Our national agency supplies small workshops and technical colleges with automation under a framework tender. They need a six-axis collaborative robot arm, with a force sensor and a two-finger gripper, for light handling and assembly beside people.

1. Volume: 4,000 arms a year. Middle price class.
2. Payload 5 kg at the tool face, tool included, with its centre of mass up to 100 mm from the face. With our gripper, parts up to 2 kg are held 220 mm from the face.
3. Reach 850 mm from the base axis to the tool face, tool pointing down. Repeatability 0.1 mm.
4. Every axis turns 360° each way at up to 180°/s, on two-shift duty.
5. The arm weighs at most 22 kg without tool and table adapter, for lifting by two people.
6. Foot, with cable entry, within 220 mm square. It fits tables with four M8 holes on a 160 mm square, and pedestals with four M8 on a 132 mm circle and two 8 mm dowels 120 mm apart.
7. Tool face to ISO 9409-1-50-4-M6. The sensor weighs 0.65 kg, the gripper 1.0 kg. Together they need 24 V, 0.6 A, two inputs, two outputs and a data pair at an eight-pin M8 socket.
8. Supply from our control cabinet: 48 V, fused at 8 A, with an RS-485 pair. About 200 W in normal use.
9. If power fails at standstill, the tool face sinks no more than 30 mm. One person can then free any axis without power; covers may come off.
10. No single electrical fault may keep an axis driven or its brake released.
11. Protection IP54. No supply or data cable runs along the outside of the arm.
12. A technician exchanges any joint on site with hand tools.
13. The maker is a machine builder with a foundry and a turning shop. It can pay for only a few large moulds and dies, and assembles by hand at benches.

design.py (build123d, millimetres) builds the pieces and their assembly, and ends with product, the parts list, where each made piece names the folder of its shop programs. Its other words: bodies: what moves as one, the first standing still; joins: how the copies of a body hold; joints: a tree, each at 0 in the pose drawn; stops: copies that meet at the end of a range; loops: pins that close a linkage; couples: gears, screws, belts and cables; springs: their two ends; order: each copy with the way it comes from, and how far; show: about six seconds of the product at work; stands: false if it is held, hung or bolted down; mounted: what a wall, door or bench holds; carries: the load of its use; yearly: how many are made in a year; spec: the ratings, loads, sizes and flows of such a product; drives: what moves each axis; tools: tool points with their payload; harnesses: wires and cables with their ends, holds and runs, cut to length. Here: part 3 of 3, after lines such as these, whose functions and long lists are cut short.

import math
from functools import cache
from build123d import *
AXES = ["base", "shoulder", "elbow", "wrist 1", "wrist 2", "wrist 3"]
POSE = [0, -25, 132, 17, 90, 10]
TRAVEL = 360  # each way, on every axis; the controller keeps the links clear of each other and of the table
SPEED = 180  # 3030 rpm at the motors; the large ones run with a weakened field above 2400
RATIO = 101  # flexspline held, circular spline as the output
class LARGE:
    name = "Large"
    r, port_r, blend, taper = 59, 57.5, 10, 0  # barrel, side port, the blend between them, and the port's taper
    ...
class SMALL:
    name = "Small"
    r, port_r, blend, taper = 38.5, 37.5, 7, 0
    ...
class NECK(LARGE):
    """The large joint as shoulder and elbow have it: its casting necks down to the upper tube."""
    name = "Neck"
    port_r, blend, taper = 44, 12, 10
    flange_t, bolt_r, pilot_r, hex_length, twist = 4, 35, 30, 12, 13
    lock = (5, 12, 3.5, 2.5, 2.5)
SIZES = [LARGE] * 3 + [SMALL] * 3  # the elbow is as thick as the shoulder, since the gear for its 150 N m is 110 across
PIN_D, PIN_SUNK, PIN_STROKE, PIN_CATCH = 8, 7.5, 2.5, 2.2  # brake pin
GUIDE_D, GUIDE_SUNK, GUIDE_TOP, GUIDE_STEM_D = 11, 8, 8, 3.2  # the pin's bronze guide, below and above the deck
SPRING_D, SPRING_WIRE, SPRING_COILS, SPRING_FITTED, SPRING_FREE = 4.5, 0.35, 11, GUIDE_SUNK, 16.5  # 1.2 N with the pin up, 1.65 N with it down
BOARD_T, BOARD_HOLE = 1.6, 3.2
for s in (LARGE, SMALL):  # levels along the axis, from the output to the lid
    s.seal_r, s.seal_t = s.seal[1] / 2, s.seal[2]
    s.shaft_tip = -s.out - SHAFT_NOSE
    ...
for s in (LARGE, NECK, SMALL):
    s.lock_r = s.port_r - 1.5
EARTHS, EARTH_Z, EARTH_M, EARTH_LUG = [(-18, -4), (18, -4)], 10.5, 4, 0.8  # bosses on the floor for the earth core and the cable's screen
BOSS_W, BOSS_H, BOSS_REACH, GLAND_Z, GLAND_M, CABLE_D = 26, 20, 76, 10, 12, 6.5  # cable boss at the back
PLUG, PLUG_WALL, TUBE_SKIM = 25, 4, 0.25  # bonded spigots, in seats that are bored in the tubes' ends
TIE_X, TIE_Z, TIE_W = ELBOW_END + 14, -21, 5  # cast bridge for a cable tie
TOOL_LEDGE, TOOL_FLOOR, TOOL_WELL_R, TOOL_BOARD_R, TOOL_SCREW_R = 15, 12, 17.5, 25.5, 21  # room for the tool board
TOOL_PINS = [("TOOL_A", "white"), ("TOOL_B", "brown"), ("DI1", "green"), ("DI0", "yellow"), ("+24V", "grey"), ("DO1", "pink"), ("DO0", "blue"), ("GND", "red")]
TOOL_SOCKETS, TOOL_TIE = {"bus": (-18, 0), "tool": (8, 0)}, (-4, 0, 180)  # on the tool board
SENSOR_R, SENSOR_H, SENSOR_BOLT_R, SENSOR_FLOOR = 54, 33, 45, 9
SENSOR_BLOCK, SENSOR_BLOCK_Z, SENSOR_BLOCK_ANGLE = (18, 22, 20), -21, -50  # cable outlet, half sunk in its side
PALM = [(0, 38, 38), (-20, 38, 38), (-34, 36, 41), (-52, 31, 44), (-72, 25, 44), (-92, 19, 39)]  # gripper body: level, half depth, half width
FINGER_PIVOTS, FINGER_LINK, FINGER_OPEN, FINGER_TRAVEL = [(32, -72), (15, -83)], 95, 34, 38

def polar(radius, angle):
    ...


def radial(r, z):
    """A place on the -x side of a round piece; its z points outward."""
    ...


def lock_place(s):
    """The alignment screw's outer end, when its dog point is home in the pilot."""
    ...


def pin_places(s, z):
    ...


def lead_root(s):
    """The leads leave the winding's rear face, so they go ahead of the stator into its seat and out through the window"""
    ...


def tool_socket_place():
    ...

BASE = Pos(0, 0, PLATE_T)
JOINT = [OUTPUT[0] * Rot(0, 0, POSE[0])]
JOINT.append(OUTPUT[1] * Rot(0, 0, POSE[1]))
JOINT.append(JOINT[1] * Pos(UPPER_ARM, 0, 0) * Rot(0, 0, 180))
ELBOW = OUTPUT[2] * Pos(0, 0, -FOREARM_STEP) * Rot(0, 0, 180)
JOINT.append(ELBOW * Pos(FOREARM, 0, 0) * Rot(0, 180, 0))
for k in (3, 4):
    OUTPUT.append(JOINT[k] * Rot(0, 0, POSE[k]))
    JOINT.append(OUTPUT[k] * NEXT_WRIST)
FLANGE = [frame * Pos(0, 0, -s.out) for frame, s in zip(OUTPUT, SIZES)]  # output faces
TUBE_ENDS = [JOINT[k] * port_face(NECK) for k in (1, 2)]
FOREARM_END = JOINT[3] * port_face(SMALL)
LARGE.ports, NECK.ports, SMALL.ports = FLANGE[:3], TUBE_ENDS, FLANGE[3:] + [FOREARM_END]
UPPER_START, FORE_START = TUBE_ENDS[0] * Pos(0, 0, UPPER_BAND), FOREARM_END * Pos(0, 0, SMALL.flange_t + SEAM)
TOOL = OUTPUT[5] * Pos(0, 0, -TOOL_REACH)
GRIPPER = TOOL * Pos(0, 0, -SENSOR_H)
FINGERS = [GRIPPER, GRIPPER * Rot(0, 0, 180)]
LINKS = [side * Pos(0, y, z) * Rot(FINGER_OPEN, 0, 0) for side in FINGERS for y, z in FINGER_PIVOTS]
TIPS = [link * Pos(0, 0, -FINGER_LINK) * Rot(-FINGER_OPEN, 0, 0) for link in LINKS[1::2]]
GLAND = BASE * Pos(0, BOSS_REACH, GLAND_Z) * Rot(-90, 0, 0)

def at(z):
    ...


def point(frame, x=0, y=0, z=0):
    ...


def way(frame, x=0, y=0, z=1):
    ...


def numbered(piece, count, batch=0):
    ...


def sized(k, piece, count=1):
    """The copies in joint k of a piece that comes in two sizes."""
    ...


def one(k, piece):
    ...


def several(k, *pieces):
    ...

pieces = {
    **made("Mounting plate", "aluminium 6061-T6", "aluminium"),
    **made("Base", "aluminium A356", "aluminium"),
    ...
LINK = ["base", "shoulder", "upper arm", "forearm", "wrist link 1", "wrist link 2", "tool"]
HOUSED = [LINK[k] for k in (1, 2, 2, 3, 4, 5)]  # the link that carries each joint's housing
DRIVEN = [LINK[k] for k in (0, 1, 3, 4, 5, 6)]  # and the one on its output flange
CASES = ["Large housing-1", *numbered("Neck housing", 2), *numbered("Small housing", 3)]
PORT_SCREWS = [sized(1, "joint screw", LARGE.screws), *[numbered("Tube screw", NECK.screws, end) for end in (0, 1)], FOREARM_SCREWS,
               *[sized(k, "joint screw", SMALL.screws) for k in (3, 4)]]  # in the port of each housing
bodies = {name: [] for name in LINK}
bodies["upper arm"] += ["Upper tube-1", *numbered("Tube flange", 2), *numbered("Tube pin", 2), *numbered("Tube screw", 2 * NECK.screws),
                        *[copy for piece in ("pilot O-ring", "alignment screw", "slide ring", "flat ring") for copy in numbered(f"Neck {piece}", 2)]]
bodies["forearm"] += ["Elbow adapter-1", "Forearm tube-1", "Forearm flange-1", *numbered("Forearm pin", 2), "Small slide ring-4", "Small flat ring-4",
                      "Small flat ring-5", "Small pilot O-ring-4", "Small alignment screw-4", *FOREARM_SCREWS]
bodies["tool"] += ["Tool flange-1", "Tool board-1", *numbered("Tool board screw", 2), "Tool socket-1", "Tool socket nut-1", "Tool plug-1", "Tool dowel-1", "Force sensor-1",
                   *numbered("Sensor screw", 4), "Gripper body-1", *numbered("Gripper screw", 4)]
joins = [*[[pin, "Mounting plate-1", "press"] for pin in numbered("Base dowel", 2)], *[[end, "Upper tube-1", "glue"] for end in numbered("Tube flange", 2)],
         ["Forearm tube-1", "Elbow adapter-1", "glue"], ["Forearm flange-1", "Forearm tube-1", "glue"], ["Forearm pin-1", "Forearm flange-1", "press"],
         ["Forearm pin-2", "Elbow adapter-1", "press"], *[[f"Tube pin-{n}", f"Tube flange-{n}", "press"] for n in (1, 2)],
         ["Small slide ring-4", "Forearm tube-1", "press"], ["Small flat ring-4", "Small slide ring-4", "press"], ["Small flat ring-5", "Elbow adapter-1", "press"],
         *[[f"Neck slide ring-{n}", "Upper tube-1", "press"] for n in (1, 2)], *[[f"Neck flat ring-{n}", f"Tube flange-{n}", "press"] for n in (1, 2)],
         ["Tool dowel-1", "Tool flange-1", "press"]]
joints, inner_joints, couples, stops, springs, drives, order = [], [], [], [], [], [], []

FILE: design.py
for k, (axis, s, frame) in enumerate(zip(AXES, SIZES, JOINT)):
    n, up, down = k + 1, way(frame), way(frame, z=-1)
    case, shaft, plate, tube, board = CASES[k], *several(k, "motor shaft", "adapter plate", "cable tube", "drive board")
    bushes = numbered("Cable bush", 2, k % 3) if s is SMALL else []
    before = sum(len(size.pin_angles) for size in SIZES[:k])
    brakes = [before + m + 1 for m in range(len(s.pin_angles))]  # numbers of this joint's brake pins
    buffers = [f"Guide buffer-{m}" for m in brakes] if s.buffer_t else []
    inner, outer, washers, heads = sized(k, "bearing inner ring", 2), sized(k, "bearing outer ring", 2), sized(k, "friction washer", 2), numbered("Read head", 2, k)
    o_rings = sized(k, "plate O-ring", 2)
    pins, pin_guides, pin_springs, coils, plungers, coil_nuts = [[f"{piece}-{m}" for m in brakes] for piece in (
        "Brake pin", "Pin guide", "Pin spring", "Solenoid", "Solenoid plunger", "Solenoid nut")]
    rotor, clutch = f"{axis} rotor", f"{axis} slip clutch"
    bodies[HOUSED[k]] += [case, plate, board, *several(k, "lid", "lid gasket", "slide ring", "flat ring", "output bearing", "flexspline", "shaft seal", "stator", "bearing spring"),
                          *outer, *o_rings, *sized(k, "gear screw", s.screws), *pin_guides, *buffers, *pin_springs, *coils, *coil_nuts, *heads,
                          *numbered("Board screw", 3, k), *numbered("Lid standoff", 3, k), *numbered("Lid washer", 3, k), *numbered("Lid screw", 3, k)]
    bodies[DRIVEN[k]] += [tube, *bushes, *several(k, "output flange", "circular spline", "output O-ring", "pilot O-ring", "tube bearing inner ring", "output encoder ring"),
                          *several(k, "inner seal", "alignment screw"), *sized(k, "output screw", s.spline_screws), *sized(k, "joint screw", s.screws)]
    bodies[rotor] = [shaft, *inner, *washers, *several(k, "rotor", "wave generator", "tube bearing outer ring", "brake collar", "pressure washer", "brake spring"),
                     *several(k, "support ring", "circlip", "motor encoder ring")]
    bodies[clutch] = sized(k, "brake star")
    joins += [[one(k, "stator"), case, "glue"], [one(k, "rotor"), shaft, "glue"], [one(k, "wave generator"), shaft, "press"], *[[ring, shaft, "press"] for ring in inner],
              [outer[0], plate, "press"],  # N6; the rear ring floats, and its spring keeps all four on their shoulders against the cam's thrust, 120 N at most (small: 40)
              [one(k, "inner seal"), one(k, "output flange"), "press"], *[[bush, tube, "press"] for bush in bushes],
              [one(k, "shaft seal"), plate, "press"], [tube, one(k, "output flange"), "glue"], [one(k, "brake collar"), shaft, "glue"],
              [one(k, "tube bearing outer ring"), shaft, "press"],  # its inner ring floats on the cable tube
              [one(k, "motor encoder ring"), shaft, "glue"], [one(k, "output encoder ring"), tube, "glue"], *[[head, board, "solder"] for head in heads], *[[coil, board, "solder"] for coil in coils],
              [one(k, "lid gasket"), one(k, "lid"), "glue"],
              [one(k, "circlip"), shaft, "clamp"],  # sprung into its groove
              [one(k, "slide ring"), case, "press"],  # a push fit by hand, captive between housing and flange
              [one(k, "flat ring"), one(k, "slide ring"), "press"]]  # stretched on as a splash guard
    # Buffer and guide go in wet with polyurethane adhesive; a wrist's guide is pressed straight into its housing.
    joins += [[buffer, other, "glue"] for buffer, guide in zip(buffers, pin_guides) for other in (case, guide)] or [[guide, case, "press"] for guide in pin_guides]
    joints.append({"name": axis, "type": "hinge", "on": LINK[k], "moves": LINK[n], "at": point(frame, z=s.race_z), "axis": up, "range": [-TRAVEL - POSE[k], TRAVEL - POSE[k]]})
    # The pin is drawn pushed down, as under power. It rises into the arms' path within one gap of the star, also at full speed.
    # The star slips at 2 x 0.4 x 131 N x 18.1 mm = 1.9 N m, 191 at a large joint; on a small one 37 N at 10.3 mm give 31.
    inner_joints += [{"name": rotor, "type": "hinge", "on": HOUSED[k], "moves": rotor, "at": point(frame), "axis": up},
                     {"name": clutch, "type": "hinge", "on": rotor, "moves": clutch, "at": point(frame, z=s.star_z), "axis": up, "holds_by": [washers[1], one(k, "brake star")]}]
    couples.append({"follows": rotor, "drive": axis, "ratio": RATIO if HOUSED[k] == LINK[k] else -RATIO, "between": several(k, "wave generator", "flexspline" if k < 2 else "circular spline"), "unit": True})
    for m, (pin, guide, spring, coil, plunger, place) in enumerate(zip(pins, pin_guides, pin_springs, coils, plungers, pin_places(s, s.deck - GUIDE_SUNK)), 1):
        brake, seat = f"{axis} brake pin {m}", frame * place
        bodies[brake] = [pin, plunger]  # they are two, and the spring keeps them together
        inner_joints.append({"name": brake, "type": "slide", "on": HOUSED[k], "moves": brake, "at": point(seat), "axis": up, "range": [0, PIN_STROKE]})
        stops += [{"joint": brake, "at": 0, "between": [plunger, coil]}, {"joint": brake, "at": PIN_STROKE, "between": [pin, guide]}]
        springs.append({"copy": spring, "from": [HOUSED[k], point(seat)], "to": [brake, point(seat, z=SPRING_FITTED)]})
    drives.append({"joint": axis, "by": several(k, "stator", "rotor"), "rated": s.rated, "peak": s.peak, "speed": SPEED, "brake": True})

    def below(*copies):
        return {"put": list(copies), "from": down, "travel": 130}

    def above(*copies):
        return {"put": list(copies), "from": up, "travel": 130}

    order += [
        # The tube bearing is pressed in first, while the bare shaft stands on the anvil; the greased cable tube later slides through it by hand.
        {"group": f"rotor {n}", "steps": [{"put": [shaft]}, above(*several(k, "tube bearing inner ring", "tube bearing outer ring")), below(one(k, "rotor")), above(inner[1], outer[1])]},
        {"group": f"plate {n}", "steps": [{"put": [plate]}, above(inner[0], outer[0]), below(o_rings[0]), above(o_rings[1])]},
        {"group": f"output {n}", "steps": [{"put": sized(k, "output flange")}, above(one(k, "inner seal")), above(tube), above(one(k, "output O-ring")), below(one(k, "pilot O-ring"))]},
        {"group": f"board {n}", "steps": [{"put": [board]}, below(*heads), above(*coils, *plungers), below(*coil_nuts)]},
        {"group": f"lid {n}", "steps": [{"put": sized(k, "lid")}, below(one(k, "lid gasket"))]},
        {"group": f"joint {n}", "steps": [
            {"put": [case]}, below(one(k, "stator")), below(one(k, "bearing spring")), below(f"@rotor {n}"), below(f"@plate {n}"), below(one(k, "shaft seal")),
            below(*several(k, "flexspline", "output bearing", "circular spline", "wave generator")), below(*sized(k, "gear screw", s.screws)),
            below(one(k, "slide ring")), below(f"@output {n}"), below(*sized(k, "output screw", s.spline_screws)),
            *map(above, buffers), above(*pin_springs), above(*pins), above(*pin_guides), above(one(k, "brake collar")), above(washers[0]), above(one(k, "brake star")), above(washers[1]),
            above(one(k, "pressure washer")), above(one(k, "brake spring")), above(one(k, "support ring")), above(one(k, "circlip")),
            above(one(k, "motor encoder ring")), above(one(k, "output encoder ring")), *[side(bush) for side, bush in zip((below, above), bushes)],
            above(*numbered("Lid standoff", 3, k)), above(f"@board {n}"), above(*numbered("Board screw", 3, k)),
            {"put": PORT_SCREWS[k], "from": way(frame, 1, 0, 0), "travel": 20}]},
    ]

for k, (side, frame) in enumerate(zip(("left", "right"), FINGERS)):  # each finger is a parallelogram
    finger, guide, tip, across = f"{side} finger", f"{side} finger guide", f"{side} fingertip", way(frame, -1, 0, 0)
    bodies.update({finger: [f"Finger link-{2 * k + 1}"], guide: [f"Finger link-{2 * k + 2}"], tip: [f"Fingertip-{k + 1}", f"Finger pad-{k + 1}"]})
    inner_joints += [{"name": finger, "type": "hinge", "on": "tool", "moves": finger, "at": point(LINKS[2 * k]), "axis": across, "range": [0, FINGER_TRAVEL],
                      "holds_by": ["Gripper body-1", f"Finger link-{2 * k + 1}"]},
                     {"name": guide, "type": "hinge", "on": "tool", "moves": guide, "at": point(LINKS[2 * k + 1]), "axis": across},
                     {"name": tip, "type": "hinge", "on": finger, "moves": tip, "at": point(LINKS[2 * k], z=-FINGER_LINK), "axis": across}]
    # One motor moves both fingers, and its worm holds them in place of a brake
    drives.append({"joint": finger, "by": ["Gripper body-1", f"Finger link-{2 * k + 1}"], "rated": 5, "peak": 10, "speed": 70, "brake": True})


def put(copies, frame, sign=1, travel=40):
    return {"put": copies, "from": way(frame, z=sign), "travel": travel}


def locked(s, n):
    return put([f"{s.name} alignment screw-{n}"], s.ports[n - 1] * lock_place(s), travel=s.r - s.pilot_r + s.lock[3])


def twisted_on(group, s, n, sign):
    """The keyholes pass over the screw heads, a twist seats them, and the alignment screw locks it."""
    frame = s.ports[n - 1]
    return {**put([group], frame, sign), "turn": {"at": point(frame), "axis": way(frame), "angle": -sign * s.twist}}, locked(s, n)


order += [
    {"group": "upper tube", "steps": [{"put": ["Upper tube-1"]},
                                      *[put([f"{piece}-{n}"], end, -1) for piece in ("Neck slide ring", "Tube flange", "Neck pilot O-ring") for n, end in enumerate(TUBE_ENDS, 1)],
                                      put(numbered("Tube pin", 2), UPPER_START * radial(0, 0))]},
    {"group": "forearm", "steps": [{"put": ["Elbow adapter-1"]}, put(["Forearm tube-1"], FOREARM_END, -1), put(["Small slide ring-4"], FOREARM_END, -1),
                                   put(["Forearm flange-1"], FOREARM_END, -1), put(numbered("Forearm pin", 2), FORE_START * radial(0, 0)),
                                   put(["Small pilot O-ring-4"], FOREARM_END, -1), put(sized(2, "joint screw", LARGE.screws), ELBOW)]},
    {"group": "tool socket", "steps": [{"put": ["Tool socket-1"]}, put(["Tool socket nut-1"], TOOL * tool_socket_place(), -1)]},
    {"group": "tool flange", "steps": [{"put": ["Tool flange-1"]}, put(["Tool board-1"], TOOL), put(numbered("Tool board screw", 2), TOOL),
                                       put(["@tool socket"], TOOL * tool_socket_place()), put(sized(5, "joint screw", SMALL.screws), TOOL)]},
    {"group": "shoulder", "steps": [{"put": ["@joint 1"]}, *twisted_on("@joint 2", LARGE, 2, 1)]},
    {"put": ["Mounting plate-1"]}, put(numbered("Base dowel", 2), BASE), put(["Base-1"], BASE), put(numbered("Base bolt", 4), BASE), put(["Gland-1"], GLAND),
    put(numbered("Earth screw", 2), BASE),
    put(sized(0, "joint screw", LARGE.screws), FLANGE[0]), *twisted_on("@shoulder", LARGE, 1, 1),
    *twisted_on("@upper tube", NECK, 1, 1), *twisted_on("@joint 3", NECK, 2, -1),
    *twisted_on("@forearm", LARGE, 3, -1), *twisted_on("@joint 4", SMALL, 4, -1), *twisted_on("@joint 5", SMALL, 1, -1),
    *twisted_on("@joint 6", SMALL, 2, -1), *twisted_on("@tool flange", SMALL, 3, -1),
    {"put": numbered("Large flat ring", 3) + numbered("Neck flat ring", 2) + numbered("Small flat ring", 5), "in_place": "opened"},
    *[step for k, frame in enumerate(JOINT) for step in (put([f"@lid {k + 1}"], frame, travel=60), *[put(numbered(piece, 3, k), frame) for piece in ("Lid washer", "Lid screw")])],
    put(["Tool dowel-1"], TOOL, -1, 15), put(["Force sensor-1"], TOOL, -1, 15), put(numbered("Sensor screw", 4), TOOL, -1),
    put(["Gripper body-1", *numbered("Finger link", 4), *numbered("Fingertip", 2), *numbered("Finger pad", 2)], TOOL, -1, 10),
    put(numbered("Gripper screw", 4), TOOL, -1, 14), put(["Tool plug-1"], TOOL * tool_socket_place()),
]


# ---------------------------------------------------------------- wiring
# Rails: 48 V from the control box, fused there at 8 A, passed on from board to board beside an RS-485 pair; 4.2 A in a usual program.
#   The controller plans every move within 350 W (7.3 A) for the arm and 115 W (2.4 A) for wrist and tool, so a joint gives its peak torque only below full speed.
#   The 8 A fuse has AWG18 PTFE (11.7 A) behind it. Wrist and tool hang on J5 of the elbow's board, behind the 3 A fuse F1, on AWG22 (6.6 A) and AWG24 (5 A).
#   The three large boards are alike, so J1 stays empty at the elbow, and J5 on the other two. The earth core and the cable's screen each end on a screw in the base.
#   Two step-down converters on each drive board make 12 V, 0.06 A (gate drivers) and from it 3.3 V, 0.1 A (processor, encoders), with 0.05 W of loss.
#   The tool board makes 24 V, 0.6 A and 3.3 V.
# Motors: three half bridges on the joint's own board, J3, by the motor's leads; 9.2 A (12.8 for seconds) on the large joints, 2.2 A (3.2) on the small.
# Brakes: each solenoid is soldered to J4 and switched by Q7: 48 V, 0.6 A for 50 ms, one joint after the other, then 0.14 A, held on a shunt: 1.9 W of its rated 3.
#   Earthed copper leads that heat from the can to a cast post, about 14 K/W in all, so the can stays near 80 C in a casting at 55.
#   Hot, it still starts with 2 N against the spring's 1.2, and holds with 2.6 against 1.65. Without current the spring lifts the pin into the star.
#   A large joint's second solenoid has its own switch and shunt, in series with the same Q8, and starts after the first.
#   It stands farther from its post, so its can nears 90 C (an estimate), and it starts with 1.9 N.
# Second channel: beside the drive's processor U1, the monitor U12 checks the two encoders against each other, the phase currents and the coil's current, and reports on its own.
#   Through Q10 and Q9 it alone feeds the gate drivers and the gate of Q8, in series with Q7: either processor can take the torque away and drop the pin, also if Q7 shorts.
# Encoders: read heads A1 (output) and A2 (motor) are soldered under each board.
# Gripper (24 V, 0.5 A, two inputs, two outputs): tool board J2, tool socket, gripper cable.
# Force sensor (24 V, 0.1 A, RS-485 to U5 of the tool board): the same way, and on from the gripper's feed-through socket by the sensor cable.
#   Neither cable is tied along the outside of the arm, where the wrist's full travel would wind it up and pinch it
# Stop: the button and its contactors are in the control box. The drives slow down, the contactors cut the 48 V, and their back contacts lay 4.7 ohm across the arm's bus.
#   Q7 opens as soon as the controller falls silent; under 39 V, U3 takes the 12 V from gate drivers and brake switch without the processor.
#   The box's dump resistor lies on the arm's side of the contactors and takes what the motors feed back; D5 on each board clips the rest. There is no fan.
# The bus is a twisted star quad of fine-stranded wires: the data pair lies on one diagonal and the supply on the other, so their fields cancel; the earthed arm screens it.
#   It is laid at mid-travel and tied down on both sides of each joint, so no crimp takes the twist. In the wrists a loop under the lid keeps that to about 1500 degrees a metre.
BUS = [("+48V", "red"), ("GND", "black"), ("BUS_A", "white"), ("BUS_B", "blue")]
BUS_AMPS = [7.3, 7.3, 7.3, 2.4, 2.4, 2.4, 0.4]  # into each joint, and into the tool
BUS_GAUGE = [18, 18, 18, 22, 22, 22, 24]
# Where the fitter leads the wires in a joint: tie to output, tie to port, stator to board; and the lengths from each plug to its tie.
LARGE.tube_way = [(-3, 2, 43), (0, 0, 25), (0, 0, -10), (0, 0, -LARGE.out)]
LARGE.port_way = [(46, 8, 44), (50, 5, 28), (51, 2, 12), (60, 0, 1)]
LARGE.lead_way = [(37, LARGE.window_y, LARGE.window_z + 2), (47, -14, 21), (50, -14, 33), (48, -17, 47), (42, -23, 52)]
LID_LOOP = [(-4, -2, 38), (-1, -12, 41), (-6, -22, 43), (-17, -19, 44), (-20, -8, 46), (-11, -1, 49), (-2, 0, 46)]  # a wrist's service loop
SMALL.tube_way = [*LID_LOOP, (0, 0, 38), (0, 0, 24), (0, 0, 0), (0, 0, -SMALL.out)]
SMALL.port_way = [(29, 3, 33), (31, 3, 24), (31.5, 1, 9), (38, 0, 0.5)]
SMALL.lead_way = [(21, SMALL.window_y, SMALL.window_z), (29, -8, 8), (30, -7, 26), (29, -8, 41), (22, -11, 51)]
LARGE.tails, SMALL.tails = {"tube": 10, "port": 11, "wrist": 30}, {"tube": 29, "port": 32}
LARGE.wire, LARGE.amps = "AWG16 flex PTFE", 9.2
SMALL.wire, SMALL.amps = "AWG22 flex PTFE", 2.2
LARGE.lead, SMALL.lead, WRIST_RUN = 72, 78, 245


def led(frame, points):
    return [point(frame, *p) for p in points]


def on_board(k, ref, **more):
    return {"board": one(k, "drive board"), "ref": ref, **more}


def bus_wires(k):
    power, data = (f"AWG{gauge} flex PTFE" for gauge in (BUS_GAUGE[k], max(BUS_GAUGE[k], 22)))
    nets = [("FUSED>+48V", "red"), *BUS[1:]] if k == 3 else BUS
    return [[net, f"from.{pin}", f"to.{pin}", f"{power if pin < 3 else data} {colour}", BUS_AMPS[k] if pin < 3 else 0.05] for pin, (net, colour) in enumerate(nets, 1)]


def tie(board, frame, place, bundle):
    x, y, heading = place
    return {"tie": board, "at": point(frame, x, y, BOARD_T + bundle / 2), "along": way(frame, *polar(1, heading), 0)}


def tied(k, socket, **more):
    """A plug on joint k's board, the tie beside it, and the length between them."""
    s, ref = SIZES[k], {"tube": "J1", "port": "J2", "wrist": "J5"}[socket]
    hold = tie(one(k, "drive board"), JOINT[k] * at(s.board_z), s.ties[socket], 3.6 if s is LARGE and socket != "wrist" else 2.9)
    return on_board(k, ref, fitted_in_place=socket == "tube", **more), {**hold, **more}, s.tails[socket]


def bus(k, name, start, end, *between, holds=None, after=None):
    """From plug and tie to tie and plug, twisted all the way between the ties; the stretches inside an arm tube run in a braid."""
    (first, first_tie, first_tail), (last, last_tie, last_tail) = start, end
    holds = holds or {}
    names = ["tie 1", *holds, "tie 2"]
    runs = [{"via": [a, *via, b], "cover": "twisted braid" if a in holds and b in holds else "twisted"} for a, via, b in zip(names, between, names[1:])]
    return {"name": f"{name} bus", "after": after or f"@joint {min(k + 1, 6)}", "ends": {"from": first, "to": last}, "holds": {"tie 1": first_tie, **holds, "tie 2": last_tie},
            "runs": [["from", first_tail, "tie 1"], *runs, ["tie 2", last_tail, "to"]], "wires": bus_wires(k)}


TUBE_WAY, PORT_WAY = [led(f, s.tube_way) for f, s in zip(JOINT, SIZES)], [led(f, s.port_way) for f, s in zip(JOINT, SIZES)]
BASE_PLUG, BASE_TIE, BASE_TAIL = tied(0, "tube", after="@shoulder")
TOOL_END = {"board": "Tool board-1", "ref": "J1"}, tie("Tool board-1", TOOL * at(TOOL_LEDGE), TOOL_TIE, 2.5), 5.5
UPPER_HOLDS = {f"flange {n}": {"by": "glue", "on": f"Tube flange-{n}", "at": point(end, NECK.pilot_r - PLUG_WALL - 2.5, 0, 14), "along": way(JOINT[1], 1, 0, 0)}
               for n, end in enumerate(TUBE_ENDS, 1)}
FORE_HOLDS = {"bridge": {"tie": "Elbow adapter-1", "at": point(ELBOW, TIE_X, 0, TIE_Z + 2), "along": way(ELBOW, 1, 0, 0)},
              "flange": {"by": "glue", "on": "Forearm flange-1", "at": point(FOREARM_END, SMALL.pilot_r - PLUG_WALL - 2, 0, 12), "along": way(ELBOW, 1, 0, 0)}}
BASE_LOOP = led(BASE, [(0, 42, GLAND_Z), (0, 16, 8), (0, 3, 13)])
TOOL_LOOP = led(TOOL, [(-2, 6, 22), (-3, 15, 23), (5, 20, 24), (12, 13, 24), (7, 4, 22.5)])
TOOL_SOCKET = TOOL * tool_socket_place()
SENSOR_OUTLET = TOOL * Rot(0, 0, SENSOR_BLOCK_ANGLE) * Pos(SENSOR_R + SENSOR_BLOCK[0] / 4, 0, SENSOR_BLOCK_Z - SENSOR_BLOCK[2] / 2)
SENSOR_PINS = [("+24V", "brown"), ("TOOL_A", "white"), ("GND", "blue"), ("TOOL_B", "black")]
harnesses = [
    {"name": "Robot cable", "after": "Gland-1",
     "ends": {"box": {"by": "open", "at": point(GLAND, z=60), "out": way(GLAND, z=-1)}, "from": {"by": "strip", "at": point(GLAND, z=-12), "along": way(GLAND, z=-1)},
              **{end: {"on": screw, "by": "ring M4", "at": point(BASE, *boss, EARTH_Z), "out": way(BASE, 0, 1, 0), "row": way(BASE), "after": screw}
                 for end, screw, boss in zip(("earth", "screen"), numbered("Earth screw", 2), EARTHS)},
              "to": BASE_PLUG},
     "holds": {"gland": {"by": "Gland-1", "at": point(GLAND, z=7), "along": way(GLAND, z=-1)}, "tie": BASE_TIE},
     "runs": [["box", 53, "gland", 19, "from"], {"via": ["from", 207, *BASE_LOOP, *TUBE_WAY[0][::-1], "tie"], "cover": "twisted"}, ["tie", BASE_TAIL, "to"],
              ["from", 64, "earth"], ["from", 64, "screen"]],
     "cables": [{"kind": "5x0.75 screened cable", "d": CABLE_D, "from": "box", "to": "from",  # three cores of 0.75 and a data pair of 0.14
                 "cores": [[net, str(pin), str(pin), colour if pin < 3 else f"{colour} 0.14 mm2", BUS_AMPS[0] if pin < 3 else 0.05] for pin, (net, colour) in enumerate(BUS, 1)]
                 + [["PE", "5", "5", "green-yellow"], ["SCREEN", "6", "6", "screen"]]}],
     "wires": bus_wires(0) + [["PE", "from.5", "earth.1", "0.75 mm2 green-yellow"], ["SCREEN", "from.6", "screen.1", "0.75 mm2 grey"]]},
    bus(1, "Shoulder", tied(0, "port"), tied(1, "tube"), [206, *PORT_WAY[0], *TUBE_WAY[1][::-1]]),
    bus(2, "Upper arm", tied(1, "port", after="@upper tube"), tied(2, "port", after="@joint 3"), [68, *PORT_WAY[1][:2]], [262], [68, *PORT_WAY[2][1::-1]],
        holds=UPPER_HOLDS, after="Tube flange-2"),
    bus(3, "Forearm", tied(2, "wrist", after="@forearm"), tied(3, "port", after="@joint 4"),
        [253, point(JOINT[2], 4, 0, 43), *TUBE_WAY[2][1:], *led(ELBOW, [(0, 0, 35), (25, 0, -6)])], [267], [74, *PORT_WAY[3][2::-1]], holds=FORE_HOLDS, after="Forearm pin-1"),
    bus(4, "Wrist 2", tied(3, "tube"), tied(4, "port"), [WRIST_RUN, *TUBE_WAY[3], *PORT_WAY[4][::-1]]),
    bus(5, "Wrist 3", tied(4, "tube"), tied(5, "port"), [WRIST_RUN, *TUBE_WAY[4], *PORT_WAY[5][::-1]]),
    bus(6, "Tool", tied(5, "tube"), TOOL_END, [WRIST_RUN, *TUBE_WAY[5], *TOOL_LOOP]),
    {"name": "Tool socket leads", "after": "@tool socket",
     "ends": {"socket": {"on": "Tool socket-1", "by": "lead", "at": point(TOOL_SOCKET, z=-6), "out": way(TOOL_SOCKET, z=-1), "row": way(TOOL, 0, 1, 0), "pitch": 0.8},
              "board": {"board": "Tool board-1", "ref": "J2", "fitted_in_place": True}},
     "runs": [["socket", 20, "board"]],
     "wires": [[net, f"socket.{pin}", f"board.{pin}", f"AWG28 PTFE {colour}", 0.6] for pin, (net, colour) in enumerate(TOOL_PINS, 1)]},
    {"name": "Sensor cable",
     "ends": {"sensor": {"on": "Force sensor-1", "by": "lead", "at": point(SENSOR_OUTLET), "out": way(SENSOR_OUTLET, z=-1)},
              "gripper": {"on": "Gripper body-1", "by": "M8 4", "at": point(GRIPPER, PALM[3][1], 0, PALM[3][0]), "out": way(GRIPPER, 1, 0, 0), "exit": way(GRIPPER, 0, -1, 0)}},
     "runs": [["sensor", 80, "gripper"]],
     "cables": [{"kind": "4x0.14 screened cable", "d": 3.8, "from": "sensor", "to": "gripper", "cores": [[net, str(pin), str(pin), colour, 0.1] for pin, (net, colour) in enumerate(SENSOR_PINS, 1)]}]},
    {"name": "Gripper cable",
     "ends": {"plug": {"on": "Tool socket-1", "drawn": "Tool plug-1", "by": "M8 8", "at": point(TOOL_SOCKET, 16, 0, 25.5), "out": way(TOOL_SOCKET, 1, 0, 0)},
              "gripper": {"on": "Gripper body-1", "by": "lead", "at": point(GRIPPER, PALM[0][1], 0, -14), "out": way(GRIPPER, 1, 0, 0)}},
     "runs": [["plug", 82, *led(GRIPPER, [(72, 0, 20), (72, 0, -5)]), "gripper"]],
     "cables": [{"kind": "8x0.14 green cable", "d": 4.8, "from": "plug", "to": "gripper", "cores": [[net, str(pin), str(pin), colour, 0.6] for pin, (net, colour) in enumerate(TOOL_PINS, 1)]}]},
]
for k, (axis, s, frame) in enumerate(zip(AXES, SIZES, JOINT)):
    harnesses.append({"name": f"{axis.capitalize()} motor leads", "after": f"@board {k + 1}",
                      "ends": {"motor": {"on": one(k, "stator"), "by": "lead", "at": point(frame, *lead_root(s)), "out": way(frame), "row": way(frame, 0, 1, 0), "pitch": s.window_d / 4},
                               "board": on_board(k, "J3", fitted_in_place=True)},
                      "runs": [{"via": ["motor", s.lead, *led(frame, s.lead_way), "board"], "cover": "braid"}],
                      "wires": [[net, f"motor.{pin}", f"board.{pin}", f"{s.wire} {colour}", s.amps] for pin, (net, colour) in enumerate(zip("WVU", ("black", "white", "red")), 1)]})


# ---------------------------------------------------------------- at work
def reach(seconds, *angles):
    return {"move": dict(zip(AXES, angles)), "seconds": seconds}


def grip(angle):
    return {"move": {"left finger": angle, "right finger": angle}, "seconds": 0.5}


show = [
    grip(28),  # pick
    reach(0.8, 0, 0, -35, -35, 0, 0),  # lift
    reach(1.3, 70, 25, -60, 25, -50, 140),  # hold the part up and turn it over
    reach(1.1, 140, 30, -50, -20, 0, 90),  # over the place
    reach(0.6, 140, 40, -35, 5, 0, 90),  # set down
    grip(0),
    reach(0.5, 140, 30, -50, -20, 0, 90),
    reach(1.2, 0, 0, 0, 0, 0, 0),
]

product = {
    "name": "Six-axis collaborative robot arm, 5 kg",
    "yearly": 4000,
    "pieces": pieces,
    "bodies": bodies,
    "joins": joins,
    "joints": joints + inner_joints,
    "loops": [{"between": [f"{side} fingertip", f"{side} finger guide"], "at": point(tip), "axis": way(tip, 1, 0, 0)} for side, tip in zip(("left", "right"), TIPS)],
    "couples": couples,
    "stops": stops,
    "springs": springs,
    "drives": drives,
    "harnesses": harnesses,
    # The rated 5 kg include sensor and gripper, and hold for a centre of mass within 100 of the tool face; here they come on top of them
    # The pads lie 219 from the face. There the load is 2 kg, within the ratings of wrist 1 and the shoulder.
    "tools": [{"on": "Tool flange-1", "at": point(TOOL), "payload_kg": 5}],
    "carries": [{"on": ["Tool flange-1"], "newtons": 50}, {"on": numbered("Fingertip", 2), "newtons": 20}],
    "order": order,
    "show": show,
    "stands": False,
    "mounted": ["Mounting plate-1"],
    "spec": {"grams": 18400 + 1150 + 650 + 1000, "volts": 48, "watts": 200, "ip": 54,  # the arm, and estimates of mounting plate, sensor and gripper
             "loads": [{"joint": axis, "newton_metres": s.peak} for axis, s in zip(AXES, SIZES)], "mates": [["Tool flange-1", "PCD 50"], ["Base-1", "PCD 132"]]},
}
